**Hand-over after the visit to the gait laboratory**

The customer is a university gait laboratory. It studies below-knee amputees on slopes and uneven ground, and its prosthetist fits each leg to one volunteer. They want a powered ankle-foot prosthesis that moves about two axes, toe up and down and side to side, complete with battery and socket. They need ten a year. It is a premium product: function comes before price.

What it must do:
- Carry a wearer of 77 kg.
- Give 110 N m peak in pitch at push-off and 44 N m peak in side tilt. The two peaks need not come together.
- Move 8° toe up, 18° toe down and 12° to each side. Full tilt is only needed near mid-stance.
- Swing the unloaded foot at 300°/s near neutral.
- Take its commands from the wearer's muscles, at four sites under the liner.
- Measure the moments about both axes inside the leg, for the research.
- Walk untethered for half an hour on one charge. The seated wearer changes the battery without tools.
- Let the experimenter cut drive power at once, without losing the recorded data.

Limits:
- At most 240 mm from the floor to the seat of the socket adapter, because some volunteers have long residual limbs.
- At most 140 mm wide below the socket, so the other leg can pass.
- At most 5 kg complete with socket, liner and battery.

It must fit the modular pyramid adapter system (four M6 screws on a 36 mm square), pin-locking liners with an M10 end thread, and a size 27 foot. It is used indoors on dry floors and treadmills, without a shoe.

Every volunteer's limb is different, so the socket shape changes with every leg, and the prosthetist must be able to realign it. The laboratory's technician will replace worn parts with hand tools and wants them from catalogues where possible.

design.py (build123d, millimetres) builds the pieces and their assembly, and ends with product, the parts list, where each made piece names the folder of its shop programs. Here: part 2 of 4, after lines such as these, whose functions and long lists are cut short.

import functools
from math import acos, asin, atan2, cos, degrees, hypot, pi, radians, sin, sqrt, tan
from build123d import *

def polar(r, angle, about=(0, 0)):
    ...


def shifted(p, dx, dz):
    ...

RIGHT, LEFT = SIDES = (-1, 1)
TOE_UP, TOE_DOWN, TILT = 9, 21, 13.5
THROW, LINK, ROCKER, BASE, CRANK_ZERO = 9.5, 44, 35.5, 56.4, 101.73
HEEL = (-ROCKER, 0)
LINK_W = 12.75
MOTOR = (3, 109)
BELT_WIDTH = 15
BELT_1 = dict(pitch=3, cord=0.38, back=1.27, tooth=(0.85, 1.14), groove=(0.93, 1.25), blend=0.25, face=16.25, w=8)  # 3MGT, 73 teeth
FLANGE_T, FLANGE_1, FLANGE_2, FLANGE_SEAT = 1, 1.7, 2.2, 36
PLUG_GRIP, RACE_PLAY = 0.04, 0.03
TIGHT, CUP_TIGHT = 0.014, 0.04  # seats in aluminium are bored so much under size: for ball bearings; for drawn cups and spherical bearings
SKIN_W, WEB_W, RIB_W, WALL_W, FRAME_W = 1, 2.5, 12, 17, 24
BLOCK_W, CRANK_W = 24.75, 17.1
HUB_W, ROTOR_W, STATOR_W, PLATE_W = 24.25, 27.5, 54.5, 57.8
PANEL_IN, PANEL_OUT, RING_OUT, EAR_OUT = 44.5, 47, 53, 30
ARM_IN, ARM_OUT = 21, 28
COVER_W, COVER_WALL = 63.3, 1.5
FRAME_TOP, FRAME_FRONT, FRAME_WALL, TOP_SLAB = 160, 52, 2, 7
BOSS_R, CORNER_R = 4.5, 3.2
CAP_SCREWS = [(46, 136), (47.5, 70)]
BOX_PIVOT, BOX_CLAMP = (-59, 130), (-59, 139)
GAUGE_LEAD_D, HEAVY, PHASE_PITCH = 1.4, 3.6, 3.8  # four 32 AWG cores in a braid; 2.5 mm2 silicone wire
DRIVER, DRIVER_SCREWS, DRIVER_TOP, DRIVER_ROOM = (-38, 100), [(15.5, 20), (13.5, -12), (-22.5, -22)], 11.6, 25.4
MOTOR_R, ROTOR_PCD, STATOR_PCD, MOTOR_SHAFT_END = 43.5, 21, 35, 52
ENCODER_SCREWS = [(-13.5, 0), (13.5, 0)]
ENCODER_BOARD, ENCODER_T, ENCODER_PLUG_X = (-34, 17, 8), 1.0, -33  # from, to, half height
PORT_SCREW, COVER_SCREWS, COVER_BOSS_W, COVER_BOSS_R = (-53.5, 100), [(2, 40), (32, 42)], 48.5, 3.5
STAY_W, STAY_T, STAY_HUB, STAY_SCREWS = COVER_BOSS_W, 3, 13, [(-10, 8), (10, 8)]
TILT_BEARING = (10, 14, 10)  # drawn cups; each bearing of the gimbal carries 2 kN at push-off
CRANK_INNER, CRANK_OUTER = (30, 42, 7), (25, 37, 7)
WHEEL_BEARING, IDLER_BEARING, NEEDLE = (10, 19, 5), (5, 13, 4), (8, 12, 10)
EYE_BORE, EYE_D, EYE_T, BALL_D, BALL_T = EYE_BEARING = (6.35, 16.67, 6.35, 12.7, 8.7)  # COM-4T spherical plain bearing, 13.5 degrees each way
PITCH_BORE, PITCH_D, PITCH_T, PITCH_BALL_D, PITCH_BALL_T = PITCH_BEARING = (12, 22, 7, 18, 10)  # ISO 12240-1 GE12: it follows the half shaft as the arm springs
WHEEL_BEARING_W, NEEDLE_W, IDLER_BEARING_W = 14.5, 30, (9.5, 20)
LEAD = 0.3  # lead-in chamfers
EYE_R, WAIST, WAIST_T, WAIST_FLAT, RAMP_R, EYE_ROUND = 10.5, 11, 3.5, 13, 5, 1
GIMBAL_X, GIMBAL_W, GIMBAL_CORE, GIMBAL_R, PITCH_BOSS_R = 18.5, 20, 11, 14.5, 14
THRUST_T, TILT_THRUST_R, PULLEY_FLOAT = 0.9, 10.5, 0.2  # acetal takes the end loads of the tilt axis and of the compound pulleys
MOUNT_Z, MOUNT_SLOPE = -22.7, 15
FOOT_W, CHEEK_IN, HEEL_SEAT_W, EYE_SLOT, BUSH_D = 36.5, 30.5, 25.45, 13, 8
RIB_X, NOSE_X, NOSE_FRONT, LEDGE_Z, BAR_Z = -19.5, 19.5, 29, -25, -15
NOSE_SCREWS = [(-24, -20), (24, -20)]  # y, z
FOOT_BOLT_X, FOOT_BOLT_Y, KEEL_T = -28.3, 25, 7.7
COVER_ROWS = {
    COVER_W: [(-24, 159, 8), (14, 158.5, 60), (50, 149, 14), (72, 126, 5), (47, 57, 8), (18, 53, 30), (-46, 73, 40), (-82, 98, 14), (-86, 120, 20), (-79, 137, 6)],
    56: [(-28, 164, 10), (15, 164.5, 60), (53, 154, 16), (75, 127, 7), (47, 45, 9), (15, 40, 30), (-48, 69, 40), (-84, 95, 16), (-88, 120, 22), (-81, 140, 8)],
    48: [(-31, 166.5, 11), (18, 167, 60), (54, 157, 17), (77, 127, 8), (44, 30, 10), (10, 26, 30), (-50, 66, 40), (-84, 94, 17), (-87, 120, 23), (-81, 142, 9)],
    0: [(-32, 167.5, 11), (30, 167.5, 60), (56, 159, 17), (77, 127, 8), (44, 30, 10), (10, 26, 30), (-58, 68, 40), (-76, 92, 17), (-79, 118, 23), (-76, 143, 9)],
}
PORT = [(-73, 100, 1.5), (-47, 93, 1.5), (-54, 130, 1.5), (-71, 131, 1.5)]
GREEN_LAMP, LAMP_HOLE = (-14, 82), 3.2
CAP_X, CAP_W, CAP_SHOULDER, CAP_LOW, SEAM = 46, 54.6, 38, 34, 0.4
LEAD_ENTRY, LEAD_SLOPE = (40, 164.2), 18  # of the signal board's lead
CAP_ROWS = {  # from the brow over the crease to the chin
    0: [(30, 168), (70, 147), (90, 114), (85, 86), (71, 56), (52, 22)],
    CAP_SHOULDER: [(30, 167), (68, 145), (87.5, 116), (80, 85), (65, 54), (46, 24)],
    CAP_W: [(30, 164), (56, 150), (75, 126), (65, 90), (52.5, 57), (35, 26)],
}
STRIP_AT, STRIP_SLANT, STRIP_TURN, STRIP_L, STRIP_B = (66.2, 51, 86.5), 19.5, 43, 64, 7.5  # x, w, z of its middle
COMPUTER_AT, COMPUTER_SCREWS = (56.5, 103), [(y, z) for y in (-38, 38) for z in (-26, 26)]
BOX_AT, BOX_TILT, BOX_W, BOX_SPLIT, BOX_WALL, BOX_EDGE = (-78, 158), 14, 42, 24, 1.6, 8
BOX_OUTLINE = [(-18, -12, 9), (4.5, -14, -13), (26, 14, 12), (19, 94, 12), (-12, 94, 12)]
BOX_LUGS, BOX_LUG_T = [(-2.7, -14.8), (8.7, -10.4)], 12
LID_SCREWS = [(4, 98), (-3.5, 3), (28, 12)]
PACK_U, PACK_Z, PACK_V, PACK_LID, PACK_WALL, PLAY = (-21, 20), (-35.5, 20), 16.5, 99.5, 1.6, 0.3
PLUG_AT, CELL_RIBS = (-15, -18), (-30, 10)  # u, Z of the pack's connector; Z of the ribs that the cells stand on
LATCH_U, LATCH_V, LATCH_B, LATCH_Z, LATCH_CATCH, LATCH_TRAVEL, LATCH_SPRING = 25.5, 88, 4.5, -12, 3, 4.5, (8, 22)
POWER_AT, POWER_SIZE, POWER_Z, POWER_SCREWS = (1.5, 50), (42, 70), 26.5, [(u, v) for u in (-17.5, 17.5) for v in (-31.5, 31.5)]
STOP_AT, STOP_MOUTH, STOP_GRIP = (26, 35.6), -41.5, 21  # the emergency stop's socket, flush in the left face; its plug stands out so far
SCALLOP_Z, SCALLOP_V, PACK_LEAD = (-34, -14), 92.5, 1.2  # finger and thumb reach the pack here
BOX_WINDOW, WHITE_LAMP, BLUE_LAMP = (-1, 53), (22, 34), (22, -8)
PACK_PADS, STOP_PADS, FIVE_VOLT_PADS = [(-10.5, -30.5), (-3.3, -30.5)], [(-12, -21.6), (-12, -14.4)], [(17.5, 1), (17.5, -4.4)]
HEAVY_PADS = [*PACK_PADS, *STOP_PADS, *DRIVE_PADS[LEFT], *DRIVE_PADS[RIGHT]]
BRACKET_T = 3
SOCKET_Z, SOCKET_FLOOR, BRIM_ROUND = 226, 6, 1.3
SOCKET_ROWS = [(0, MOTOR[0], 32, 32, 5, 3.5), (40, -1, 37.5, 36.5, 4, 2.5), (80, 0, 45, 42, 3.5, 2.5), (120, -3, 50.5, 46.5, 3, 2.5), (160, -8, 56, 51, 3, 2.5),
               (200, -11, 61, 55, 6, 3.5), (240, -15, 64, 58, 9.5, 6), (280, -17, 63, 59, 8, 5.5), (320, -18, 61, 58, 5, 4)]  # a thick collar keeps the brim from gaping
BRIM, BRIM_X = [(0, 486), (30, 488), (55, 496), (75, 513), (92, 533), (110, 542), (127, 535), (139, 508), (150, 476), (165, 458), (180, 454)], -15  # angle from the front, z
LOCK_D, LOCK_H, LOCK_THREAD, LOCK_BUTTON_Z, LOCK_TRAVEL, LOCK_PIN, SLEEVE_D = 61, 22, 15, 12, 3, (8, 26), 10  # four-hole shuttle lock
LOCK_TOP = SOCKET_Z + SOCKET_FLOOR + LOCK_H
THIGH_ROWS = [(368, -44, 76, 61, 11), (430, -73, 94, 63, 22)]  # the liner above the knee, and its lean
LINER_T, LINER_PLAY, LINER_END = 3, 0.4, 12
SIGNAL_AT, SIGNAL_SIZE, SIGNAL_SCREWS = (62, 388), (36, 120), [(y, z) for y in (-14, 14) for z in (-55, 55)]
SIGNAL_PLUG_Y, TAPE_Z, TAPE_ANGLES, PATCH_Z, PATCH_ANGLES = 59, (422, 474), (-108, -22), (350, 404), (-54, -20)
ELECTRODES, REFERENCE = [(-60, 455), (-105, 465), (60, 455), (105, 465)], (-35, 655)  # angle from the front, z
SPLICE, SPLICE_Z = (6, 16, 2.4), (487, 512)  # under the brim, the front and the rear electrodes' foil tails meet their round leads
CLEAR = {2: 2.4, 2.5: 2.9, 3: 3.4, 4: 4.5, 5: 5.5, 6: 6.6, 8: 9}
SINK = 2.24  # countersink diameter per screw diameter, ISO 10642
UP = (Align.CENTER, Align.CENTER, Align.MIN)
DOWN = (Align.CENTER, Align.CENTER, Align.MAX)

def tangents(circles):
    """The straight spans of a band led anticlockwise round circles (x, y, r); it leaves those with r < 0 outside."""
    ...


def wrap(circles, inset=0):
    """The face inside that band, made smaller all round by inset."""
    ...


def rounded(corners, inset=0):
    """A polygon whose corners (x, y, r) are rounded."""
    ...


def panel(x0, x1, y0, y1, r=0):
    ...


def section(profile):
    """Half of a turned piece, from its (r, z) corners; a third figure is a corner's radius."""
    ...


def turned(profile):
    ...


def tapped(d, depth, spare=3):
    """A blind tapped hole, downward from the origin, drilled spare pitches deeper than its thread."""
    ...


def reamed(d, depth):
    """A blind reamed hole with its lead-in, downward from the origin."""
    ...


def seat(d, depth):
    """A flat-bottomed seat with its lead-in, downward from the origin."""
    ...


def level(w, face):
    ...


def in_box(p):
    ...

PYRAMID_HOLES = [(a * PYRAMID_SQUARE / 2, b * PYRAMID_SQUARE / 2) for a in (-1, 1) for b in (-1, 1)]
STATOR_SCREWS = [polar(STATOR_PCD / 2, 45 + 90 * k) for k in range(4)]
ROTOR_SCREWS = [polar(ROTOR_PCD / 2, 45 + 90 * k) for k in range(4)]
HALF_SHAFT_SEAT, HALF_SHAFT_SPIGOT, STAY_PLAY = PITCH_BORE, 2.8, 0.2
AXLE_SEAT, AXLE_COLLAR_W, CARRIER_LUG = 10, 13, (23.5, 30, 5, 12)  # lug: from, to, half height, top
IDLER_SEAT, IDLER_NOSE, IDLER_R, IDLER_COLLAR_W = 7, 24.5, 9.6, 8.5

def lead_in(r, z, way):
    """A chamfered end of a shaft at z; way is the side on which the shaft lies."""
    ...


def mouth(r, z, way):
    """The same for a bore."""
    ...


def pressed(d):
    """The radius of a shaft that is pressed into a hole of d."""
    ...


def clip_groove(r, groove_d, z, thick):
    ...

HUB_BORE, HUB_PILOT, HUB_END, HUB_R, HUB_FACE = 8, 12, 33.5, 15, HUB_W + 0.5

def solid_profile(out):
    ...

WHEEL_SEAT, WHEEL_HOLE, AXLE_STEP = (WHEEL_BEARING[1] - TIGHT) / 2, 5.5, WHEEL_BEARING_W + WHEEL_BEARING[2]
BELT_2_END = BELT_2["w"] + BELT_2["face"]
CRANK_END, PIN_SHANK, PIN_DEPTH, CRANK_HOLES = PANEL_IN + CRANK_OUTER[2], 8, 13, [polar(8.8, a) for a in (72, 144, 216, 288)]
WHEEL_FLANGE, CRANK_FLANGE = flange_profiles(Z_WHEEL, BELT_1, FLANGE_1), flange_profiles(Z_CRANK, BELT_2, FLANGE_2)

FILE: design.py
OUTER_FLANGE_R, OUTER_FLANGE_HUB, OUTER_FLANGE_BORE = CRANK_FLANGE[0][0][0], 14.25, CRANK_OUTER[0] / 2 + 0.03
CRANK_OUTER_FLANGE = ([(OUTER_FLANGE_R, BELT_2_END), (OUTER_FLANGE_R, BELT_2_END + FLANGE_T), (OUTER_FLANGE_HUB, BELT_2_END + FLANGE_T), (OUTER_FLANGE_HUB, PANEL_IN)],
                      [(OUTER_FLANGE_BORE, BELT_2_END), (OUTER_FLANGE_BORE, PANEL_IN)])


def make_crank_outer_flange():
    """Clamped against the teeth by the inner ring of the plate's bearing, which is pressed on behind it."""
    return turned(CRANK_OUTER_FLANGE[0] + CRANK_OUTER_FLANGE[1][::-1])


JOURNAL_R, BALL_IN, BALL_OUT = (EYE_BORE - 0.01) / 2, LINK_W - BALL_T / 2, LINK_W + BALL_T / 2
PIN_R, PIN_CLIP_W, PIN_TIP_W, PIN_FILLET = pressed(EYE_BORE), BALL_IN - 0.8, 6.2, 0.8
PIN_STEP = CRANK_W + PIN_FILLET + 0.05  # the fillet lies in the crank's hole, and the ball is pressed on up to the crank's face
CRANK_PIN_OUT = [*lead_in(PIN_R, PIN_TIP_W, 1), *clip_groove(PIN_R, 5, PIN_CLIP_W, 0.7), (PIN_R, PIN_STEP, PIN_FILLET), (pressed(PIN_SHANK), PIN_STEP), *lead_in(pressed(PIN_SHANK), CRANK_W + PIN_DEPTH, -1)]


def make_crank_pin():
    return turned(solid_profile(CRANK_PIN_OUT))


SHAFT_SUNK, AXLE_COLLAR_R, AXLE_END, AXLE_HOLLOW, NEEDLE_RACE = 0.3, 6.25, STAY_W + 2, 4, (NEEDLE[0] - RACE_PLAY) / 2  # both axles are pressed in up to a collar, and end short of the web
AXLE_OUT = [*lead_in(pressed(AXLE_SEAT), WEB_W + SHAFT_SUNK, 1), (pressed(AXLE_SEAT), AXLE_COLLAR_W), (AXLE_COLLAR_R, AXLE_COLLAR_W), (AXLE_COLLAR_R, WHEEL_BEARING_W), (WHEEL_BEARING[0] / 2, WHEEL_BEARING_W),
            *lead_in(WHEEL_BEARING[0] / 2, AXLE_STEP, -1), (NEEDLE_RACE, AXLE_STEP, 0.5), *lead_in(NEEDLE_RACE, AXLE_END, -1)]
AXLE_IN = [(AXLE_HOLLOW / 2, WEB_W + SHAFT_SUNK), (AXLE_HOLLOW / 2, AXLE_END)]


def make_compound_axle():
    return turned(AXLE_OUT + AXLE_IN[::-1])


IDLER_CLIP_W, IDLER_COLLAR_R, IDLER_STEP = IDLER_BEARING_W[1] + IDLER_BEARING[2], 4.25, IDLER_BEARING_W[0] - 0.3
IDLER_AXLE_OUT = [*lead_in(pressed(IDLER_SEAT), WEB_W + SHAFT_SUNK, 1), (pressed(IDLER_SEAT), IDLER_COLLAR_W), (IDLER_COLLAR_R, IDLER_COLLAR_W), (IDLER_COLLAR_R, IDLER_STEP), (IDLER_SEAT / 2, IDLER_STEP),
                  (IDLER_SEAT / 2, IDLER_BEARING_W[0]), (IDLER_BEARING[0] / 2, IDLER_BEARING_W[0]), *clip_groove(IDLER_BEARING[0] / 2, 4, IDLER_CLIP_W, 0.7), *lead_in(IDLER_BEARING[0] / 2, IDLER_CLIP_W + 2, -1)]


def make_idler_axle():
    return turned(solid_profile(IDLER_AXLE_OUT))


ROLLER_FROM, ROLLER_TO, ROLLER_SEAT = BELT_1["w"], IDLER_CLIP_W, (IDLER_BEARING[1] - TIGHT) / 2
ROLLER_OUT = [*lead_in(IDLER_R, ROLLER_FROM, 1), *lead_in(IDLER_R, ROLLER_TO, -1)]
ROLLER_IN = [*mouth(ROLLER_SEAT, ROLLER_FROM, 1), (ROLLER_SEAT, IDLER_BEARING_W[0] + IDLER_BEARING[2]), (5.5, IDLER_BEARING_W[0] + IDLER_BEARING[2]),
             (5.5, IDLER_BEARING_W[1]), (ROLLER_SEAT, IDLER_BEARING_W[1]), *mouth(ROLLER_SEAT, ROLLER_TO, -1)]


def make_idler_roller():
    return turned(ROLLER_OUT + ROLLER_IN[::-1])


# ================================================================ links and ankle
def make_link():
    """A dog-bone along X, with a thinned waist for the gauges"""
    end, neck = LINK / 2, 14
    run = sqrt((EYE_R + neck + 0.01) ** 2 - (WAIST / 2 + neck) ** 2)
    with BuildPart() as link:
        with BuildSketch():
            add(wrap([(-end, 0, EYE_R), (run - end, -WAIST / 2 - neck, -neck), (end - run, -WAIST / 2 - neck, -neck),
                      (end, 0, EYE_R), (end - run, WAIST / 2 + neck, -neck), (run - end, WAIST / 2 + neck, -neck)]))
        extrude(amount=EYE_T / 2, both=True)
        fillet(link.edges().group_by(Axis.Z)[0] + link.edges().group_by(Axis.Z)[-1], EYE_ROUND)
        with BuildSketch(Plane.XZ):
            with Locations((0, WAIST_T / 2 + RAMP_R), (0, -WAIST_T / 2 - RAMP_R)):
                SlotCenterToCenter(WAIST_FLAT, 2 * RAMP_R)
        extrude(amount=EYE_R, both=True, mode=Mode.SUBTRACT)
        add([Pos(k * end, 0, EYE_T / 2) * seat(EYE_D - CUP_TIGHT, EYE_T) for k in (-1, 1)], mode=Mode.SUBTRACT)
    return link.part


def make_strain_gauge():
    """One grid along the link and one across it."""
    with BuildPart() as gauge:
        extrude([panel(-4.5, 1.5, -1.5, 1.5), panel(1.5, 4.5, -2.5, 2.5)], 0.2)
    return gauge.part


GLAND = (7, 9.5)


def make_gauge_cover():
    """A pair meets behind the link, and grips the lead's sheath there"""
    with BuildPart() as cover:
        extrude(panel(-6, 6, -5, 5, 1.5), 1.5)
        extrude(panel(-3, 3, 4, GLAND[1]), 1.5)
        extrude(panel(-3, 3, WAIST / 2 + 0.1, GLAND[1]), -WAIST_T / 2)
        extrude(panel(-4.8, 4.8, -3.5, 3.5, 0.8), 0.6, mode=Mode.SUBTRACT)
        extrude(level(0.6, panel(-1.5, 1.5, 0, GLAND[0])), -WAIST_T, mode=Mode.SUBTRACT)  # the ribbon's way
        with Locations((0, GLAND[1], -WAIST_T / 2)):
            Cylinder(GAUGE_LEAD_D / 2, 6, rotation=(90, 0, 0), mode=Mode.SUBTRACT)
    return cover.part


WING_X, PITCH_HOLE, TILT_HOLE, PITCH_W = 9, 15, 11, ARM_IN - PITCH_BALL_T / 2
PITCH_SEAT, TILT_CUP_SEAT = (PITCH_D - CUP_TIGHT, GIMBAL_W - PITCH_W + PITCH_T / 2), (TILT_BEARING[1] - CUP_TIGHT, TILT_BEARING[2] + 0.3)  # they end in shoulders
HALF_SHAFT_HEAD, PITCH_ROOM = (16, 2), (19, 11.5)  # the head, and its room behind the bearing


def make_gimbal():
    """Seats along X for the tilt bearings, and along Y for the pitch bearings. At full tilt a wing lands on the foot frame's front bar"""
    def landing(y):
        return (y, BAR_Z / cos(radians(TILT)) + abs(y) * tan(radians(TILT)), 0)

    with BuildPart() as gimbal:
        Box(2 * GIMBAL_R, 2 * GIMBAL_CORE, 2 * GIMBAL_R)
        chamfer(gimbal.edges().filter_by(Axis.Y).group_by(Axis.X)[0], 2)  # clears the frame at full toe-down
        extrude(Plane.XZ * wrap([(0, 0, PITCH_BOSS_R), (GIMBAL_R, -13, 0), (GIMBAL_R, 6.5, 0)]), GIMBAL_W, both=True)
        Cylinder(TILT_THRUST_R, GIMBAL_X, rotation=(0, -90, 0), align=UP)
        with BuildSketch(Plane.YZ.offset(GIMBAL_R)):
            add(wrap([(0, 0, TILT_THRUST_R), (2 - GIMBAL_W, -8.5, 2), (-GIMBAL_W, -GIMBAL_R, 0), (GIMBAL_W, -GIMBAL_R, 0), (GIMBAL_W - 2, -8.5, 2)]))
        extrude(amount=GIMBAL_X - GIMBAL_R)
        with BuildSketch(Plane.YZ.offset(WING_X)):
            add(rounded([landing(-25), (-25, -20, 0), (25, -20, 0), landing(25), landing(0)]))
        extrude(amount=GIMBAL_X, mode=Mode.SUBTRACT)
        for hole, size, end, rotation in ((TILT_HOLE, TILT_CUP_SEAT, GIMBAL_X, Rot(0, 90, 0)), (PITCH_HOLE, PITCH_SEAT, GIMBAL_W, Rot(90, 0, 0))):
            add(rotation * turned(solid_profile([(hole / 2, z) for z in (-end, end)])), mode=Mode.SUBTRACT)
            add([rotation * Rot(face, 0, 0) * Pos(0, 0, end) * seat(*size) for face in (0, 180)], mode=Mode.SUBTRACT)
        with Locations(*[Rot(90 * s, 0, 0) * Pos(0, 0, GIMBAL_W) for s in SIDES]):
            Hole(PITCH_ROOM[0] / 2, PITCH_ROOM[1])
    return gimbal.part


HALF_SHAFT_R, PITCH_BALL_IN = (PITCH_BORE - 0.01) / 2, ARM_IN - PITCH_BALL_T
HALF_SHAFT_OUT = [*lead_in(HALF_SHAFT_HEAD[0] / 2, PITCH_BALL_IN - HALF_SHAFT_HEAD[1], 1), (HALF_SHAFT_HEAD[0] / 2, PITCH_BALL_IN), (HALF_SHAFT_R, PITCH_BALL_IN, LEAD),
                  *lead_in(HALF_SHAFT_R, ARM_IN + HALF_SHAFT_SPIGOT, -1)]


def make_half_shaft():
    """Its screw draws it into the arm, and so clamps the pitch bearing's ball under its head"""
    with BuildPart() as shaft:
        revolve(section(solid_profile(HALF_SHAFT_OUT)), Axis.Z)
        with Locations((0, 0, ARM_OUT)):
            Hole(6 / 2, ARM_OUT)
    return shaft.part


TILT_SEAT, TILT_REAR, TILT_FRONT, TILT_RACE = TILT_BEARING[0], 8, 7, (TILT_BEARING[0] - RACE_PLAY) / 2
TILT_SHAFT_OUT = [*lead_in(pressed(TILT_SEAT), RIB_X - TILT_REAR, 1), (pressed(TILT_SEAT), RIB_X), (TILT_RACE, RIB_X), *lead_in(TILT_RACE, NOSE_X + TILT_FRONT, -1)]
TILT_SHAFT_IN = [(3, RIB_X - TILT_REAR), (3, NOSE_X + TILT_FRONT)]


def make_tilt_shaft():
    """Pressed into the foot frame's rib; the needles run on it"""
    return turned(TILT_SHAFT_OUT + TILT_SHAFT_IN[::-1])


TILT_WASHER = [[(r, 0), (r, THRUST_T)] for r in (TILT_THRUST_R, TILT_BEARING[0] / 2 + 0.1)]


def make_tilt_washer():
    return turned(TILT_WASHER[0] + TILT_WASHER[1][::-1])


def mount_z(x):
    return MOUNT_Z - x * tan(radians(MOUNT_SLOPE))


FOOT_TAIL, FOOT_THREAD, FOOT_SPARE, NOSE_THREAD, HEEL_RECESS = -53, 12.6, 1.6, 11, 10.6
CHEEK = [(FOOT_TAIL, mount_z(FOOT_TAIL), 2), (NOSE_FRONT, mount_z(NOSE_FRONT), 3), (NOSE_FRONT, -7.7, 3), (1, -14.5, 25), (-16, -3, 40), (-36, 7.7, 9), (-50, 1, 5)]
FOOT_PLAN, CHEEK_ROUND = [(FOOT_TAIL - 1, 26.5, 5), (-33, 30, 60), (-13, FOOT_W, 40), (NOSE_FRONT + 0.5, FOOT_W, 5)], 1


def make_foot_frame():
    """Two cheeks and a middle lug carry the heel pin; the foot bolts to the sloping underside."""
    cheek = Plane.XZ * rounded(CHEEK)
    slot_in, slot_out = LINK_W - EYE_SLOT / 2, LINK_W + EYE_SLOT / 2
    with BuildPart() as frame:
        extrude(cheek, FOOT_W + 1, both=True)
        extrude(mirrored(FOOT_PLAN), 50, both=True, mode=Mode.INTERSECT)
        fillet([edge for edge in frame.edges() - frame.edges().filter_by(Axis.Y) if cheek.outer_wire().distance_to(edge.center().project_to_plane(Plane.XZ)) < 0.01], CHEEK_ROUND)
        extrude(level(LEDGE_Z, panel(NOSE_X, 50, -50, 50)), 30, mode=Mode.SUBTRACT)  # the nose plate's ledge
        extrude(Plane.XZ * rounded([(HEEL[0] - 2, -6, 0), (RIB_X, -6, 0), (RIB_X, 8, 1), (RIB_X - TILT_REAR, 8, 5), (HEEL[0] - 2, 6, 0)]), slot_in, both=True)
        with BuildSketch():
            window = [(RIB_X, 17, 4), (-13, CHEEK_IN, 4), (9, CHEEK_IN, 4), (9, 20, 4), (15.2, 15, 4)]
            add(rounded(window + [(x, -y, r) for x, y, r in window[::-1]]))
            add([panel(HEEL[0] - 11.8, HEEL[0] + 11.8, k * slot_in, k * slot_out, CORNER_R) for k in (-1, 1)])
        extrude(amount=50, both=True, mode=Mode.SUBTRACT)
        extrude(level(BAR_Z, panel(0, 50, -CHEEK_IN, CHEEK_IN)), 30, mode=Mode.SUBTRACT)
        with Locations((HEEL[0], 0, 0)):
            Cylinder(BUSH_D / 2, 2 * FOOT_W, rotation=(90, 0, 0), mode=Mode.SUBTRACT)
        for k in (-1, 1):
            with Locations(Pos(HEEL[0], 0, 0) * Rot(90 * k, 0, 0) * Pos(0, 0, FOOT_W)):
                Hole(HEEL_RECESS / 2, FOOT_W - HEEL_SEAT_W)
            add(Pos(FOOT_BOLT_X, k * FOOT_BOLT_Y, mount_z(FOOT_BOLT_X)) * Rot(0, 180 + MOUNT_SLOPE, 0) * tapped(8, FOOT_THREAD, FOOT_SPARE), mode=Mode.SUBTRACT)
        add(Pos(RIB_X, 0, 0) * Rot(0, 90, 0) * reamed(TILT_SEAT, TILT_REAR + 0.3), mode=Mode.SUBTRACT)
        with Locations(*[Pos(NOSE_X, y, z) * Rot(0, 90, 0) for y, z in NOSE_SCREWS]):
            Hole(4 / 2, NOSE_THREAD)
    return frame.part


NOSE_HEAD, NOSE_HEAD_ROOM, NOSE_ROUND = 5, 8, 4


def make_nose_plate():
    """Holds the tilt shaft's front end. X to the left, Y up, Z forward from the foot frame's face."""
    half, thick = FOOT_W, NOSE_FRONT - NOSE_X
    with BuildPart() as nose:
        extrude(wrap([(5 - half, LEDGE_Z + 5, 5), (half - 5, LEDGE_Z + 5, 5), (half - 7, -17, 7), (0, -5, 15), (7 - half, -17, 7)]), thick)
        fillet(nose.edges().group_by(Axis.Z)[-1], NOSE_ROUND)
        for k in (-1, 1):  # for lightness
            extrude(rounded([(k * x, y, CORNER_R) for x, y in ((1.5, LEDGE_Z + 2), (18.5, LEDGE_Z + 2), (18.5, -3.5), (10, 3), (9.5, -6), (1.5, -9.5))]), thick - 3, mode=Mode.SUBTRACT)
        add(Rot(180, 0, 0) * seat(TILT_SEAT, TILT_FRONT + 0.3), mode=Mode.SUBTRACT)
        with Locations(*[(*p, thick) for p in NOSE_SCREWS]):
            CounterBoreHole(CLEAR[4] / 2, NOSE_HEAD_ROOM / 2, thick - NOSE_HEAD, thick)
    return nose.part


# The heel screw clamps one stack: the pin's head, sleeve, ball, spacer, middle lug, spacer, ball, sleeve and washer. The sleeves stand proud of the cheeks, and the pin ends short.
SLEEVE_END, HEEL_PIN_END, HEEL_PIN_THREAD = HEEL_SEAT_W + 0.4, 0.1 - HEEL_SEAT_W, 7
HEEL_PIN_OUT = [*lead_in(JOURNAL_R, HEEL_PIN_END, 1), (JOURNAL_R, SLEEVE_END), (5, SLEEVE_END), *lead_in(5, SLEEVE_END + 2.5, -1)]


def make_heel_pin():
    with BuildPart() as pin:
        revolve(section(solid_profile(HEEL_PIN_OUT)), Axis.Z)
        add(Pos(0, 0, HEEL_PIN_END) * Rot(180, 0, 0) * tapped(4, HEEL_PIN_THREAD), mode=Mode.SUBTRACT)
    return pin.part


SPACER_T, BUSH_L, BUSH_BORE = round((EYE_SLOT - BALL_T) / 2, 2), 6, 6.4
SPACER_OUT = [*lead_in(pressed(BUSH_D), -BUSH_L, 1), (pressed(BUSH_D), 0), (4.5, 0), *lead_in(4.5, SPACER_T, -1)]
SPACER_IN = [*mouth(BUSH_BORE / 2, -BUSH_L, 1), *mouth(BUSH_BORE / 2, SPACER_T, -1)]


def make_heel_spacer():
    """A flanged bush, pressed into the foot frame's middle lug from a link's slot"""
    return turned(SPACER_OUT + SPACER_IN[::-1])


HEEL_SLEEVE_R, HEEL_SLEEVE_BORE = (BUSH_D - 0.02) / 2, EYE_BORE + 0.01

HEEL_SLEEVE_OUT = [(HEEL_SLEEVE_R - 0.1, BALL_OUT), (HEEL_SLEEVE_R, BALL_OUT + 0.4), (HEEL_SLEEVE_R, SLEEVE_END)]
HEEL_SLEEVE_IN = [(HEEL_SLEEVE_BORE / 2, BALL_OUT), *mouth(HEEL_SLEEVE_BORE / 2, SLEEVE_END, -1)]


def make_heel_sleeve():
    """Slides in a cheek, so that the clamping force reaches the ball and bends no cheek"""
    return turned(HEEL_SLEEVE_OUT + HEEL_SLEEVE_IN[::-1])


# ================================================================ covers
def cover_body(wall=0):
    """The faceted outside of a side cover, or with wall its room."""
    drops, insets = (1, 0.6, 0.4, 0), (0.5, 0.9, 1, 1)
    with BuildPart() as body:
        loft([level(w - wall * d - (wall and not w), rounded(row, wall * i)) for (w, row), d, i in zip(COVER_ROWS.items(), drops, insets)], ruled=True)
    return body.part


COVER_HEAD_W, PORT_HEAD_W, LAMP_SEAT, GROMMET_D = COVER_BOSS_W + 2, PLATE_W + 2.7, 4, 4.4
GROMMET = Pos(*LEAD_ENTRY) * Rot(0, 0, -LEAD_SLOPE) * Rot(-90, 0, 0)  # in the covers' seam, with Z out of the body


@functools.cache
def make_side_cover_right():
    """Meets its twin over the top and at the back."""
    outside = cover_body()
    with BuildPart() as cover:
        add(outside)
        add(cover_body(COVER_WALL), mode=Mode.SUBTRACT)
        for opening, w in ((panel(CAP_X - SEAM, 120, 0, 200), CAP_W + SEAM), (panel(-67, -4, 0, 80), RING_OUT + 0.8), (panel(-10, 60, 0, 77), PANEL_OUT + 1),
                           (rounded([(-32, 180, 0), (-110, 180, 0), (-110, 128, 0), (-32, 128, 0)]), BOX_W + 2), (panel(-120, 120, 0, 200), SEAM / 4)):
            extrude(level(-2, opening), w + 2, mode=Mode.SUBTRACT)
        with Locations((MOTOR[0], FRAME_TOP, 0)):
            Cylinder(21.5, 20, rotation=(90, 0, 0), mode=Mode.SUBTRACT)
        with Locations(GROMMET):
            Cylinder(GROMMET_D / 2, 10, mode=Mode.SUBTRACT)
        for at in COVER_SCREWS:
            add((Pos(*at, COVER_BOSS_W) * Solid.make_cylinder(5, 15)) & cover_body(COVER_WALL / 2).fuse(Pos(*at, COVER_BOSS_W) * Solid.make_cylinder(5.5, COVER_HEAD_W - COVER_BOSS_W)))
            with Locations((*at, COVER_W)):
                CounterBoreHole(CLEAR[3] / 2, 6.4 / 2, COVER_W - COVER_HEAD_W, 20)
        with Locations((*PORT_SCREW, PLATE_W)):
            Cylinder(8, COVER_W - PLATE_W - 0.5, align=UP)
            Cylinder(CLEAR[3] / 2, 5, align=UP, mode=Mode.SUBTRACT)
        extrude(level(PORT_HEAD_W, rounded(PORT)), 5, mode=Mode.SUBTRACT)
        with Locations((*GREEN_LAMP, COVER_W)):
            Hole(4.2 / 2, 5)
    return cover.part


def make_side_cover_left():
    return mirror(make_side_cover_right(), Plane.XZ)


def cap_body(wall=0):
    """Crowned between its shoulders, and bevelled from there to the side covers."""
    middle, shoulder, edge = CAP_ROWS.values()
    rows = []
    for k in range(-6, 7):
        w = k * (CAP_W + 1) / 6
        a, b, t = (middle, shoulder, (w / CAP_SHOULDER) ** 2) if abs(w) < CAP_SHOULDER else (shoulder, edge, (abs(w) - CAP_SHOULDER) / (CAP_W - CAP_SHOULDER))
        points = [(p[0] + t * (q[0] - p[0]), p[1] + t * (q[1] - p[1]), r) for p, q, r in zip(a, b, (4, 70, 7, 120, 150, 4))]
        rows.append(level(w, rounded(points + [(10, 22, 4), (10, 160, 4)], wall * (1.5 if abs(w) > CAP_SHOULDER else 1))))
    with BuildPart() as body:
        loft(rows)
    return body.part


def strip_place(s):
    """In the cap's coordinates: X along the light strip, Z out of the bevel."""
    x, w, z = STRIP_AT
    along, out = Vector(sin(radians(STRIP_SLANT)), cos(radians(STRIP_SLANT)), 0), Vector(cos(radians(STRIP_SLANT)), -sin(radians(STRIP_SLANT)), 0)
    return Plane((x, z, -s * w), along, out * cos(radians(STRIP_TURN)) + Vector(0, 0, -s * sin(radians(STRIP_TURN)))).location


CAP_LUG_T, LENS_DEPTH = 3, 3


def make_front_cap():
    """Houses the computer. Its lugs straddle the frame, under the side covers."""
    half_way = cap_body(COVER_WALL / 2)
    upper, lower = CAP_SCREWS
    with BuildPart() as fittings:
        for k in (-1, 1):
            with BuildSketch(Plane.XY.offset(k * FRAME_W)):
                add([wrap([(*upper, 3.6), (72, 140, 4), (58, 156, 4)]), wrap([(*lower, 4), (62, 46, 4), (84, 66, 4)])])
            extrude(amount=k * CAP_LUG_T)
            extrude(strip_place(k) * level(-LENS_DEPTH - 1.6, panel(-STRIP_L / 2 - 2, STRIP_L / 2 + 2, -5, 5, 4)), 8)
        with Locations(*[Pos(COMPUTER_AT[0] + 1.6, COMPUTER_AT[1] + z, y) * Rot(0, 90, 0) for y, z in COMPUTER_SCREWS]):
            Cylinder(3, 30, align=UP)
        Box(300, 400, 2 * CAP_W, mode=Mode.INTERSECT)
    with BuildPart() as cap:
        add(cap_body())
        extrude(panel(CAP_X, 120, CAP_LOW, 200), CAP_W, both=True, mode=Mode.INTERSECT)
        add(cap_body(COVER_WALL), mode=Mode.SUBTRACT)
        add([piece & half_way for piece in fittings.solids()])
        for k in (-1, 1):
            extrude(strip_place(k) * level(-LENS_DEPTH, panel(-STRIP_L / 2 - 0.15, STRIP_L / 2 + 0.15, -STRIP_B / 2 - 0.15, STRIP_B / 2 + 0.15, 3.4)), 8, mode=Mode.SUBTRACT)
            extrude(strip_place(k) * level(-LENS_DEPTH - 2, panel(-26, 26, -2.8, 2.8, 1)), 4, mode=Mode.SUBTRACT)
        with Locations(*CAP_SCREWS):
            Cylinder(CLEAR[3] / 2, 2 * (FRAME_W + CAP_LUG_T), mode=Mode.SUBTRACT)
        with Locations(*[Pos(COMPUTER_AT[0] + 1.6, COMPUTER_AT[1] + z, y) * Rot(0, 90, 0) for y, z in COMPUTER_SCREWS]):
            Cylinder(1.8 / 2, 6.5, align=UP, mode=Mode.SUBTRACT)
        with BuildSketch(Plane.YZ.offset(FRAME_FRONT)):  # air for the computer's fan, under the chin
            with Locations((44, 0)):
                with GridLocations(0, 6, 1, 7):
                    SlotOverall(12, 2.5)
        extrude(amount=30, mode=Mode.SUBTRACT)
    return cap.part


def make_light_strip_lens():
    with BuildPart() as lens:
        extrude(level(-LENS_DEPTH, panel(-STRIP_L / 2, STRIP_L / 2, -STRIP_B / 2, STRIP_B / 2, 3.3)), LENS_DEPTH + 1.5)
        fillet(lens.edges().group_by(Axis.Z)[-1], 1.5)
    return lens.part


# ================================================================ battery box: X is u, Y is v, Z to the right
@functools.cache
def box_body(wall=0):
    with BuildPart() as body:
        extrude(wrap(BOX_OUTLINE, wall), BOX_W - wall, both=True)
        fillet(body.edges().group_by(Axis.Z)[0] + body.edges().group_by(Axis.Z)[-1], BOX_EDGE - wall)
    return body.part


def block(x, y, z):
    """A box between the given pairs of coordinates."""
    return Solid.make_box(x[1] - x[0], y[1] - y[0], z[1] - z[0], Plane((x[0], y[0], z[0])))


def wider(pair, by):
    return (pair[0] - by, pair[1] + by)


def about(middle, size):
    return (middle - size / 2, middle + size / 2)


def pack_plan(grow=0):
    """The pack seen from above, on a plane whose normal is +v."""
    return Plane.ZX * panel(*wider(PACK_Z, grow), *wider(PACK_U, grow), 3 + grow)


PARTITION = PACK_Z[1] + PLAY
XT60, XT60_NOSE, XT60_CUP, XT60_PITCH = (8.2, 16), (6, 13.5), (4.3, 4.5), 7.2  # XT60 connector: its body, its nose, and the solder cups behind each half
XT60_PLUG_L, XT60_NOSE_L, XT60_SOCKET_L = 8, 7.5, 16
PLUG_V, SNOUT_WALL = PACK_V - XT60_PLUG_L, 1.5  # the mating face: the plug lies in a snout under the pack, so that its cups end 4.5 short of the cells
LATCH_CHANNEL = [about(c, LATCH_B + 0.5) for c in (LATCH_U, LATCH_V)]
HARNESS_U, HARNESS_Z = (13, 29), (26, 36)  # the slots through which the harness leaves toward the drivers
BLUE_LAMP_U, TOOTH_RELIEF = 33.4, 0.8  # the latch's tooth clears its channel however the bar twists


def round_plug(grow, v0, v1):
    """A block round the pack's connector."""
    return block(wider(about(PLUG_AT[0], XT60[0]), grow), (v0, v1), wider(about(PLUG_AT[1], XT60[1]), grow))


def scallop(grow=0):
    with BuildPart() as cut:
        extrude(Plane.YZ * panel(SCALLOP_V - grow, 120, *wider(SCALLOP_Z, grow), 6 + grow), 50, both=True)
    return cut.part


def make_battery_box():
    """The pack's well, the latch's guide and the wall that carries the distribution board."""
    with BuildPart() as fittings:
        add(block((-40, 50), (-30, 110), (PARTITION, BOX_SPLIT)))
        add(block((-40, PACK_U[1] + 2), (PACK_V - 2, PACK_V), (-BOX_W, PARTITION)))
        add([round_plug(2 * SNOUT_WALL + PLAY, PLUG_V - 2, PACK_V), round_plug(SNOUT_WALL, PLUG_V - XT60_SOCKET_L - 1.2, PLUG_V)])
        add(block((PACK_U[1] + PLAY, 40), about(LATCH_V, 11), (-BOX_W, PARTITION)))
        add(scallop(PACK_WALL) & block((0, 50), (0, 120), (-BOX_W, 0)))
        add(block((PACK_U[1] + PLAY, 40), about(STOP_AT[1], XT60[1] + 3), (-BOX_W, STOP_MOUTH + 11)))
        add(block((-40, 50), (PACK_V, 110), (-BOX_W, PACK_Z[0] - PLAY)) & block((-2, 0), (0, 110), (-BOX_W, 0)))
        add(Pos(BLUE_LAMP_U, *BLUE_LAMP) * Rot(0, 90, 0) * Solid.make_cylinder(3, 6))
    with BuildPart() as box:
        add(box_body())
        add(box_body(BOX_WALL), mode=Mode.SUBTRACT)
        add([piece & box_body(BOX_WALL / 2) for piece in fittings.solids()])
        add(block((-50, 50), (-30, 120), (BOX_SPLIT, 50)), mode=Mode.SUBTRACT)
        with BuildSketch(Plane.XY.offset(-FRAME_W), Plane.XY.offset(FRAME_W - BOX_LUG_T)):
            add(wrap([(*BOX_LUGS[0], 4.5), (*BOX_LUGS[1], 4.5), (12, 0, 1), (0, -1.6, 1), (-5.6, -6, 1), (-8.4, -13, 1)]))
        extrude(amount=BOX_LUG_T)
        with Locations(*[(*shifted(POWER_AT, *p), BOX_SPLIT) for p in POWER_SCREWS]):
            Cylinder(2.6, POWER_Z - BOX_SPLIT, align=UP)
            Cylinder(1.8 / 2, 12, mode=Mode.SUBTRACT)
        loft([Pos(0, v, 0) * pack_plan(PLAY + flare) for v, flare in ((PACK_V, 0), (PACK_LID - 1, 0), (PACK_LID + 7, 1))], ruled=True, mode=Mode.SUBTRACT)
        add(scallop(), mode=Mode.SUBTRACT)
        extrude([level(PARTITION - 1, window) for window in (panel(-14, 15, 18, 84, 5), panel(10, 31, *about(STOP_AT[1], 14), 3), panel(-23, -9, -9, 11, 3), panel(1, 20, 3.5, 12, 3))], 6, mode=Mode.SUBTRACT)
        with BuildSketch(Plane.XY.offset(PARTITION + 2)):  # for lightness
            add(wrap(BOX_OUTLINE, BOX_WALL + 1))
            add(panel(-7, 20, -30, 2), mode=Mode.SUBTRACT)
            with Locations(*LID_SCREWS, *(shifted(POWER_AT, *p) for p in POWER_SCREWS), (LATCH_U, LATCH_V)):
                Circle(5.5, mode=Mode.SUBTRACT)
        extrude(amount=BOX_SPLIT - PARTITION - 2, mode=Mode.SUBTRACT)
        add(block(about(STOP_AT[0], XT60[0] + 0.2), about(STOP_AT[1], XT60[1] + 0.2), (-BOX_W, 0)), mode=Mode.SUBTRACT)
        add([round_plug(SNOUT_WALL + PLAY, PLUG_V - PLAY, PACK_V), round_plug(0.1, PLUG_V - XT60_SOCKET_L, PLUG_V), round_plug(-1.2, PLUG_V - XT60_SOCKET_L - 2, PLUG_V)], mode=Mode.SUBTRACT)
        add(block(*LATCH_CHANNEL, (-50, 30)), mode=Mode.SUBTRACT)
        add(block((PACK_U[1], LATCH_CHANNEL[0][0] + TOOTH_RELIEF), wider(LATCH_CHANNEL[1], TOOTH_RELIEF), (LATCH_Z, 30)), mode=Mode.SUBTRACT)
        add(block((PACK_U[1], LATCH_CHANNEL[0][0] - 0.1), (LATCH_V - 12, 110), wider((LATCH_Z, LATCH_Z + LATCH_CATCH), PLAY)) - block((0, 50), about(LATCH_V, 7), (-50, LATCH_Z)), mode=Mode.SUBTRACT)
        with Locations(*[Pos(*p, PARTITION) * Rot(180, 0, 0) for p in LID_SCREWS]):
            CounterSinkHole(CLEAR[3] / 2, SINK * 3 / 2, 5, 90)
        with Locations(*[(*p, PARTITION) for p in LID_SCREWS]):  # the screws and their key pass the far wall
            Cylinder(7.2 / 2, 2 * BOX_W, align=DOWN, mode=Mode.SUBTRACT)
        with Locations(*[(*p, k * FRAME_W) for k in (-1, 1) for p in BOX_LUGS]):
            Hole(5 / 2, 8.5)
        extrude(Plane.XZ.offset(4) * panel(*HARNESS_U, -HARNESS_Z[1], -HARNESS_Z[0], 3), -11, mode=Mode.SUBTRACT)
        with Locations((BLUE_LAMP_U, *BLUE_LAMP)):
            Cylinder(3.1 / 2, 16, rotation=(0, 90, 0), mode=Mode.SUBTRACT)
    return box.part


WINDOW_SIZE = 22


def window_plan(size):
    return Pos(*BOX_WINDOW) * panel(-size / 2, size / 2, -size / 2, size / 2, 2)


def make_box_lid():
    with BuildPart() as lid:
        add(box_body())
        add(box_body(BOX_WALL), mode=Mode.SUBTRACT)
        add([(Pos(*p, BOX_SPLIT) * Solid.make_cylinder(4, 20)) & box_body(BOX_WALL / 2) for p in LID_SCREWS])
        add(block((-50, 50), (-30, 120), (-50, BOX_SPLIT)), mode=Mode.SUBTRACT)
        add(block(about(LATCH_U + 1.5, LATCH_B + 3), about(LATCH_V, LATCH_B), (POWER_Z + 3, BOX_W)) & box_body(BOX_WALL / 2))
        add(block((LATCH_U, 40), about(LATCH_V, LATCH_B), (BOX_SPLIT, BOX_W)) & box_body(BOX_WALL / 2))
        add(block(about(LATCH_U, LATCH_B), about(LATCH_V, LATCH_B), (LATCH_SPRING[1], POWER_Z + 4)))  # seat of the latch's spring
        with Locations(*[(*p, BOX_SPLIT) for p in LID_SCREWS]):
            Cylinder(4 / 2, 6.5, align=UP, mode=Mode.SUBTRACT)
        extrude(level(BOX_W - 3, window_plan(WINDOW_SIZE)), 4, mode=Mode.SUBTRACT)
        with Locations((*WHITE_LAMP, BOX_W - 0.5)):
            Cylinder(3, LAMP_SEAT - 0.5, align=DOWN)
            Cylinder(3.1 / 2, 12, mode=Mode.SUBTRACT)
        extrude(Plane.XZ.offset(4) * panel(*HARNESS_U, *HARNESS_Z, 3), -11, mode=Mode.SUBTRACT)
    return lid.part


def make_box_window():
    with BuildPart() as pane:
        extrude(level(BOX_W - BOX_WALL - 1.2, window_plan(WINDOW_SIZE + 4)), 1.2)
        extrude(level(BOX_W - BOX_WALL, window_plan(WINDOW_SIZE - PLAY)), BOX_WALL)
    return pane.part


CELLS_V = (PACK_V + 9, PACK_V + 82)


def make_pack_case():
    catch = LATCH_V - LATCH_B / 2 - 0.2
    with BuildPart() as case:
        extrude(Pos(0, PACK_V, 0) * pack_plan(), PACK_LID - PACK_V)
        chamfer(case.edges().group_by(Axis.Y)[0], PACK_LEAD)
        with Locations(*[(u, SCALLOP_V + v, sum(SCALLOP_Z) / 2) for u in PACK_U for v in (3, 5.2)]):  # grip
            Cylinder(0.6, 14, mode=Mode.SUBTRACT)
        extrude(Pos(0, PACK_V + PACK_WALL, 0) * pack_plan(-PACK_WALL), 100, mode=Mode.SUBTRACT)
        add([block(wider(PACK_U, -1), (PACK_V, CELLS_V[0]), about(z, 1.6)) for z in CELL_RIBS])
        add(round_plug(SNOUT_WALL, PLUG_V, PACK_V + PACK_WALL))
        chamfer(case.edges().group_by(Axis.Y)[0], 0.6)
        add([round_plug(0.1, PLUG_V, PACK_V), round_plug(-1.2, PLUG_V, CELLS_V[0])], mode=Mode.SUBTRACT)  # the plug's back bears on the floor
        with BuildSketch(Plane.YZ.offset(PACK_U[1])):  # its ramp pushes the latch aside
            Polygon((catch, LATCH_Z + PLAY), (catch, LATCH_Z + LATCH_CATCH), (catch - 1, LATCH_Z + LATCH_CATCH), (catch - 8, LATCH_Z + PLAY), align=None)
        extrude(amount=2.5)
    return case.part


def make_pack_lid():
    with BuildPart() as lid:
        extrude(Pos(0, PACK_LID, 0) * pack_plan(), 10)
        add(box_body(), mode=Mode.INTERSECT)
        extrude(Pos(0, PACK_LID, 0) * pack_plan(-PACK_WALL - 0.15), -0.9)
        extrude(Plane.ZX.offset(PACK_LID - 1) * panel(-32, 16.5, -16, 17, 2), 5, mode=Mode.SUBTRACT)  # for lightness
    return lid.part


def make_latch_button():
    """Pressed in from the far side, its tooth leaves the pack's catch."""
    with BuildPart() as button:
        add(block(about(LATCH_U, LATCH_B), about(LATCH_V, LATCH_B), (-BOX_W - LATCH_TRAVEL, LATCH_SPRING[0])))
        with BuildSketch(Plane.YZ.offset(LATCH_U)):
            low, high = about(LATCH_V, LATCH_B)
            Polygon((low, LATCH_Z), (low + 1, LATCH_Z), (high, LATCH_Z + LATCH_CATCH / 2), (high, LATCH_Z + LATCH_CATCH), (low, LATCH_Z + LATCH_CATCH), align=None)
        extrude(amount=PACK_U[1] + 2 * PLAY - LATCH_U)
        with Locations((LATCH_U, LATCH_V, LATCH_SPRING[0])):
            Cylinder(2.5 / 2, LATCH_SPRING[1] - LATCH_SPRING[0] - LATCH_TRAVEL, align=UP)
    return button.part


SPRING_D, SPRING_WIRE, SPRING_FREE = 4, 0.5, 18.5  # 4.4 N as fitted


def make_latch_spring():
    return ring(SPRING_D - 2 * SPRING_WIRE, SPRING_D, LATCH_SPRING[1] - LATCH_SPRING[0])


BRACKET_SWING = 12


def bracket_slot():
    """Start, middle and end of the arc that lets the box swing about the lower screw."""
    return [polar(BOX_CLAMP[1] - BOX_PIVOT[1], 90 + a, BOX_PIVOT) for a in (0, -BRACKET_SWING, -2 * BRACKET_SWING)]


def make_box_bracket():
    rear, front = (in_box(p) for p in BOX_LUGS)
    with BuildPart() as bracket:
        with BuildSketch():
            add(wrap([(*BOX_PIVOT, 5), (*bracket_slot()[2], 5), (*front, 5), (*rear, 5)]))
            with Locations(BOX_PIVOT, rear, front):
                Circle(CLEAR[4] / 2, mode=Mode.SUBTRACT)
            SlotArc(Edge.make_three_point_arc(*bracket_slot()), CLEAR[4], mode=Mode.SUBTRACT)
        extrude(amount=BRACKET_T)
    return bracket.part


# ================================================================ socket
OVAL = [polar(1, 22.5 * k) for k in range(16)]


def limb(rows):
    """Lofted through ovals: z, x of the middle, half depth, half width, lean."""
    with BuildPart() as body:
        for z, x, depth, width, lean in rows:
            with BuildSketch(Pos(x, 0, SOCKET_Z + z) * Rot(0, -lean, 0)):
                with BuildLine():
                    add(Edge.make_spline([(depth * x, width * y) for x, y in OVAL], periodic=True, parameters=list(range(len(OVAL) + 1))))
                make_face()
        loft()
    return body.part


def socket_body(grow=0, inside=False):
    return limb([(z, x, depth + grow + front * (not inside), width + grow + flank * (not inside), 0) for z, x, depth, width, front, flank in SOCKET_ROWS])


def liner_rows(wall):
    rows = [(z, x, depth - LINER_PLAY, width - LINER_PLAY, 0) for z, x, depth, width, *_ in SOCKET_ROWS] + THIGH_ROWS
    return [(z, x, depth - wall, width - wall, lean) for z, x, depth, width, lean in rows]


def liner_body(wall=0):
    knee = len(SOCKET_ROWS)
    return limb(liner_rows(wall)[:knee]) + limb(liner_rows(wall)[knee - 1:])


def liner_room():
    return liner_body(LINER_T)


@functools.cache
def skin(body):
    return body().solid()


def on_skin(body, angle, z, lift=0):
    """A plane on the outside of socket or liner, angle degrees round from the front, moved out by lift."""
    out = Vector(cos(radians(angle)), sin(radians(angle)), 0)
    at, normal = max(skin(body).find_intersection_points(Axis((-10, 0, z), out)), key=lambda hit: hit[0].dot(out))
    normal *= 1 if normal.dot(out) > 0 else -1
    return Plane(at + normal * lift, Vector(0, 0, 1).cross(normal), normal).location


ELECTRODE = (12, 26, 0.1)
LOCK = Pos(MOTOR[0], 0, SOCKET_Z + SOCKET_FLOOR)


def electrode_place(angle, z):
    return on_skin(liner_room, angle, z, ELECTRODE[2])


def splice_place(k):
    return on_skin(socket_body, ELECTRODES[k][0], SPLICE_Z[k % 2])


def make_socket():
    """The lock lies in its foot, and the pyramid is screwed to the lock through the floor."""
    with BuildPart() as room:
        add(socket_body(inside=True))
        split(bisect_by=Plane.XY.offset(LOCK_TOP))
        fillet(room.edges().group_by(Axis.Z)[0], 6)
    around = BRIM + [(360 - angle, z) for angle, z in BRIM[-2:0:-1]]
    trim_lines = [Edge.make_spline([(*polar(r, angle, (BRIM_X, 0)), z) for angle, z in around], periodic=True, parameters=[angle for angle, _ in around] + [360]) for r in (40, 90)]
    with BuildPart() as socket:
        add(socket_body())
        with Locations(*[(SIGNAL_AT[0], y, SIGNAL_AT[1] + z) for y, z in SIGNAL_SCREWS]):  # posts of the signal board
            Cylinder(3, 20, rotation=(0, -90, 0), align=UP)
            Cylinder(1.8 / 2, 7, rotation=(0, -90, 0), align=UP, mode=Mode.SUBTRACT)
        add(room.part, mode=Mode.SUBTRACT)
        extrude(Face.make_surface_from_curves(*trim_lines), 120, dir=(0, 0, 1), mode=Mode.SUBTRACT)
        fillet([edge for edge in socket.edges() if edge.is_closed and edge.bounding_box().min.Z > BRIM[-1][1] - 5], BRIM_ROUND)
        fillet(socket.edges().group_by(Axis.Z)[0], 3)
        with Locations(LOCK):
            Cylinder(LOCK_D / 2 + 0.15, LOCK_H + 10, align=UP, mode=Mode.SUBTRACT)
            Cylinder(12, SOCKET_FLOOR, align=DOWN, mode=Mode.SUBTRACT)
            with Locations(*PYRAMID_HOLES):
                Cylinder(SLEEVE_D / 2 + 0.1, SOCKET_FLOOR, align=DOWN, mode=Mode.SUBTRACT)
            with Locations((0, 0, LOCK_BUTTON_Z)):
                Cylinder(3.5, 50, rotation=(-90, 0, 0), align=UP, mode=Mode.SUBTRACT)
    return socket.part


def make_liner():
    """Rolled onto the limb; the pin in its end hangs the leg on it."""
    with BuildPart() as room:
        add(liner_room())
        split(bisect_by=Plane.XY.offset(LOCK_TOP + LINER_END))
        fillet(room.edges().group_by(Axis.Z)[0], 16)
        imprint = extrude(panel(*about(0, ELECTRODE[0] + 1), *about(0, ELECTRODE[1] + 1), 3.5), -2, mode=Mode.PRIVATE)  # the gel yields to each foil electrode; drawn flat
        add([electrode_place(*p) * imprint for p in (*ELECTRODES, REFERENCE)])
    with BuildPart() as liner:
        add(liner_body())
        split(bisect_by=Plane.XY.offset(LOCK_TOP))
        fillet(liner.edges().group_by(Axis.Z)[0], 20)
        with Locations(LOCK * Pos(0, 0, LOCK_H)):
            Cylinder(10 / 2, 9, align=UP, mode=Mode.SUBTRACT)
        add(room.part, mode=Mode.SUBTRACT)
    return liner.part


def sector(a, b, z0, z1):
    return Solid.extrude(level(z0, rounded([(-10, 0, 0), (*polar(150, a, (-10, 0)), 0), (*polar(150, b, (-10, 0)), 0)])), (0, 0, z1 - z0))


def make_tape():
    """Cloth tape, stuck down at both ends over the electrodes' spare leads."""
    with BuildPart() as tape:
        add(socket_body(3.2) & sector(*TAPE_ANGLES, *TAPE_Z))
        add(socket_body(2.7) & sector(*wider(TAPE_ANGLES, -3), *wider(TAPE_Z, 1)), mode=Mode.SUBTRACT)
        add(socket_body(), mode=Mode.SUBTRACT)
    return tape.part


def make_tape_patch():
    with BuildPart() as tape:
        add(socket_body(0.5) & sector(*PATCH_ANGLES, *PATCH_Z))
        add(socket_body(), mode=Mode.SUBTRACT)
    return tape.part


# ================================================================ boards, bare
def make_distribution_board():
    with BuildPart() as board:
        with BuildSketch():
            RectangleRounded(*POWER_SIZE, 2)
            for places, d in ((POWER_SCREWS, 2.4), (HEAVY_PADS, 2.85), (FIVE_VOLT_PADS, 1.6)):
                with Locations(*places):
                    Circle(d / 2, mode=Mode.SUBTRACT)
        extrude(amount=1.6)
    return board.part


def make_encoder_board():
    """The chip lies at the origin, on the face toward the magnet."""
    with BuildPart() as board:
        with BuildSketch():
            add(panel(*ENCODER_BOARD[:2], -ENCODER_BOARD[2], ENCODER_BOARD[2], 2))
            with Locations(*ENCODER_SCREWS):
                Circle(2.2 / 2, mode=Mode.SUBTRACT)
        extrude(amount=ENCODER_T)
    return board.part


def make_signal_board():
    with BuildPart() as board:
        with BuildSketch():
            RectangleRounded(*SIGNAL_SIZE, 2)
            with Locations(*SIGNAL_SCREWS):
                Circle(2.4 / 2, mode=Mode.SUBTRACT)
        extrude(amount=1.6)
    return board.part


# ================================================================ bought units
def ring(bore, outside, high):
    return turned([(bore / 2, 0), (outside / 2, 0), (outside / 2, high), (bore / 2, high)])


def make_inner_ring(bore, outside, wide):
    r = (bore + 0.32 * (outside - bore)) / 2
    return turned([(r, 0), (r, wide), *(mouth(bore / 2, 0, 1) + mouth(bore / 2, wide, -1))[::-1]])


def make_outer_ring(bore, outside, wide):
    r, inner = outside / 2, (bore + 0.32 * (outside - bore)) / 2 + 0.25
    return turned([(inner, 0), *lead_in(r, 0, 1), *lead_in(r, wide, -1), (inner, wide)])


def make_drawn_cup(bore, outside, wide):
    return turned([(bore / 2, 0), *lead_in(outside / 2, 0, 1), *lead_in(outside / 2, wide, -1), (bore / 2, wide)])


def make_plain_ball(bore, outside, wide, ball_d, ball_t):
    with BuildPart() as ball:
        Sphere(ball_d / 2)
        Box(outside, outside, ball_t, mode=Mode.INTERSECT)
        revolve(section(solid_profile(mouth(bore / 2, -ball_t / 2, 1) + mouth(bore / 2, ball_t / 2, -1))), Axis.Z, mode=Mode.SUBTRACT)
    return ball.part


def make_plain_race(bore, outside, wide, ball_d, ball_t):
    with BuildPart() as race:
        Cylinder(outside / 2, wide)
        Sphere(ball_d / 2 + 0.03, mode=Mode.SUBTRACT)
    return race.part


ROTOR_RIM, ROTOR_SHAFT = (29, 48), 15


def make_motor_rotor():
    """Flat outrunner of the U8 class, 87 x 27, 42 poles"""
    with BuildPart() as rotor:
        revolve(section([(HUB_PILOT / 2, ROTOR_W), (HUB_R, ROTOR_W), (HUB_R + 3, ROTOR_RIM[0]), (MOTOR_R - 1.5, ROTOR_RIM[0]), (MOTOR_R, ROTOR_RIM[0] + 1.5), (MOTOR_R, ROTOR_RIM[1]), (MOTOR_R - 2.5, ROTOR_RIM[1]),
                         (MOTOR_R - 2.5, 31), (HUB_R, 31), (HUB_R, 33), (ROTOR_SHAFT / 2, 33), (ROTOR_SHAFT / 2, MOTOR_SHAFT_END), (HUB_PILOT / 2, MOTOR_SHAFT_END)]), Axis.Z)
        for k in range(6):
            extrude(Rot(0, 0, 60 * k) * level(ROTOR_W, rounded([(20, -7, 3), (34, -15, 3), (39, 0, 20), (34, 15, 3), (20, 7, 3)])), 4, mode=Mode.SUBTRACT)
        with Locations(*[(*p, ROTOR_W) for p in ROTOR_SCREWS]):
            Cylinder(3 / 2, 5.5, align=UP, mode=Mode.SUBTRACT)
    return rotor.part


def make_motor_stator():
    """36 wound teeth on a hub that holds the rotor's bearings"""
    with BuildPart() as stator:
        revolve(section([(ROTOR_SHAFT / 2 + 0.03, 33.1), (11, 33.1), (11, 35), (30, 35), (30, 46), (22, 46), (22, STATOR_W), (ROTOR_SHAFT / 2 + 0.03, STATOR_W)]), Axis.Z)
        with BuildSketch(Plane.XY.offset(33.5)):
            with PolarLocations(35, 36):
                Rectangle(11, 4.4)
        extrude(amount=14)
        with Locations(*[(*p, STATOR_W) for p in STATOR_SCREWS]):
            Hole(4 / 2, 7)
    return stator.part


def make_belt(wheels, belt):
    """Its back, with the teeth of the free spans; those in mesh are left out"""
    radius, depth = belt["tooth"]
    inner = [(x, y, r + 0.02 if r > 0 else r - belt["back"] - 0.02) for x, y, r in wheels]
    with BuildPart() as band:
        with BuildSketch():
            add(wrap(inner, -belt["back"]))
            with BuildSketch(mode=Mode.SUBTRACT):
                add(wrap(inner))
                for a, b, way in tangents(inner):
                    spots = [a + (b - a).normalized() * belt["pitch"] * k for k in range(int((b - a).length / belt["pitch"]) + 1)]
                    crowns = [p + Vector(-sin(way), cos(way)) * (depth - radius) for p in spots]
                    with Locations(*[p for p in crowns if all(hypot(p.X - x, p.Y - y) > r + radius + 0.2 for x, y, r in wheels)]):
                        Circle(radius, mode=Mode.SUBTRACT)
        extrude(amount=BELT_WIDTH)
    return band.part


POWER_SOCKET, PHASE_SOCKET, HEADERS = (-21, 8), (-21, -8), [(5, 21), (5, -21)]
XT30, MR30, HEADER, ENCODER_PLUG, LAMP_PLUG, SUPPLY_PLUG = (5.2, 10.2), (5.2, 12), (12, 5), (4.2, 8), (4.2, 5), (8, 5)
ENCODER_SOCKET, LAMP_SOCKET = (Pos(-25, y, 7.7) * Rot(0, -90, 0) for y in (5, -5))  # in the rear edge, between the boards


def make_plug_socket(size):
    """Its mouth lies at z = 0."""
    with BuildPart() as socket:
        Box(*size, 5, align=DOWN)
        Box(*(side - 1.6 for side in size), 4, align=DOWN, mode=Mode.SUBTRACT)
    return socket.part

def make_motor_driver():
    """Two stacked boards on a heat spreader, with a 25 A fuse and the bridge amplifier"""
    waisted = lambda x: wrap([(-23.5, -23.5, 1.5), (x - 1.5, -23.5, 1.5), (x + 98, 0, -100), (x - 1.5, 23.5, 1.5), (-23.5, 23.5, 1.5)])
    with BuildPart() as driver:
        extrude(panel(-25, 19, -25, 25, 1.5), 2)
        extrude(level(2, panel(-18, 10, -17, 17)), DRIVER_TOP - 3)
        extrude(level(4, waisted(25)), 1.6)
        extrude(level(DRIVER_TOP - 1.6, waisted(19)), 1.6)
        extrude([level(5.6, panel(18, 22, *about(y, 8))) for y in (-7, 9)], 1.5)
        extrude(level(DRIVER_TOP, panel(-11, 9, -10, 10, 0.5)), 2)
        with Locations(*[(x, y, DRIVER_TOP) for x in (-15, -6.5) for y in (-20.5, 20.5)]):
            Cylinder(4, 7, align=UP)
        for (x, y), (a, b) in (*((p, HEADER) for p in HEADERS), (POWER_SOCKET, XT30), (PHASE_SOCKET, MR30)):
            add(Pos(x, y, DRIVER_TOP + 5) * make_plug_socket((a, b)))
        add([ENCODER_SOCKET * make_plug_socket(ENCODER_PLUG), LAMP_SOCKET * make_plug_socket(LAMP_PLUG)])
        with Locations(*DRIVER_SCREWS):
            Cylinder(2.3, DRIVER_TOP, align=UP)
            Cylinder(2.7 / 2, DRIVER_TOP, align=UP, mode=Mode.SUBTRACT)
    return driver.part


def make_plug(size, high):
    """A keyed plug; its shoulder lies at z = 0."""
    a, b = ((side - 1.6 + PLUG_GRIP) / 2 for side in size)
    with BuildPart() as plug:
        extrude(panel(*about(0, size[0]), *about(0, size[1]), 0.8), high)
        extrude(rounded([(-a, -b, 0), (a, -b, 0), (a, b - 1, 0), (a - 1, b, 0), (-a, b, 0)]), -3.8)
    return plug.part


XT60_POLES = [(0, k * XT60_PITCH / 2) for k in (-1, 1)]


def make_xt60_socket():
    """Its mouth lies at z = 0."""
    with BuildPart() as socket:
        Box(*XT60, XT60_SOCKET_L, align=DOWN)
        Box(*XT60_NOSE, XT60_NOSE_L + 0.2, align=DOWN, mode=Mode.SUBTRACT)
        with Locations(*[(*p, -XT60_SOCKET_L) for p in XT60_POLES]):
            Cylinder(XT60_CUP[0] / 2, XT60_CUP[1], align=DOWN)
    return socket.part


def make_xt60_plug(high):
    with BuildPart() as plug:
        Box(*XT60, high, align=UP)
        Box(*(side + PLUG_GRIP for side in XT60_NOSE), XT60_NOSE_L, align=DOWN)
    return plug.part


def make_pack_plug():
    with BuildPart() as plug:
        add(make_xt60_plug(XT60_PLUG_L))
        with Locations(*[(*p, XT60_PLUG_L) for p in XT60_POLES]):
            Cylinder(XT60_CUP[0] / 2, XT60_CUP[1], align=UP)
    return plug.part


def make_shorting_plug():
    """With a waisted grip for finger and thumb"""
    with BuildPart() as plug:
        add(make_xt60_plug(STOP_GRIP))
        with Locations(*[(0, k * (XT60[1] / 2 + 6), STOP_GRIP - 8.5) for k in (-1, 1)]):
            Cylinder(8.5, XT60[0], rotation=(0, 90, 0), mode=Mode.SUBTRACT)
        fillet(plug.edges().group_by(Axis.Z)[-1], 1)
    return plug.part


SUPPLY_SOCKET = Pos(-14, 29, 4.1) * Rot(-90, 0, 0)
COMPUTER_SOCKETS = [*(Pos(y, 15, -5) * Rot(180, 0, 90) for y in (-21.5, 21.5)), Pos(0, 29, 4.1) * Rot(-90, 0, 0)]
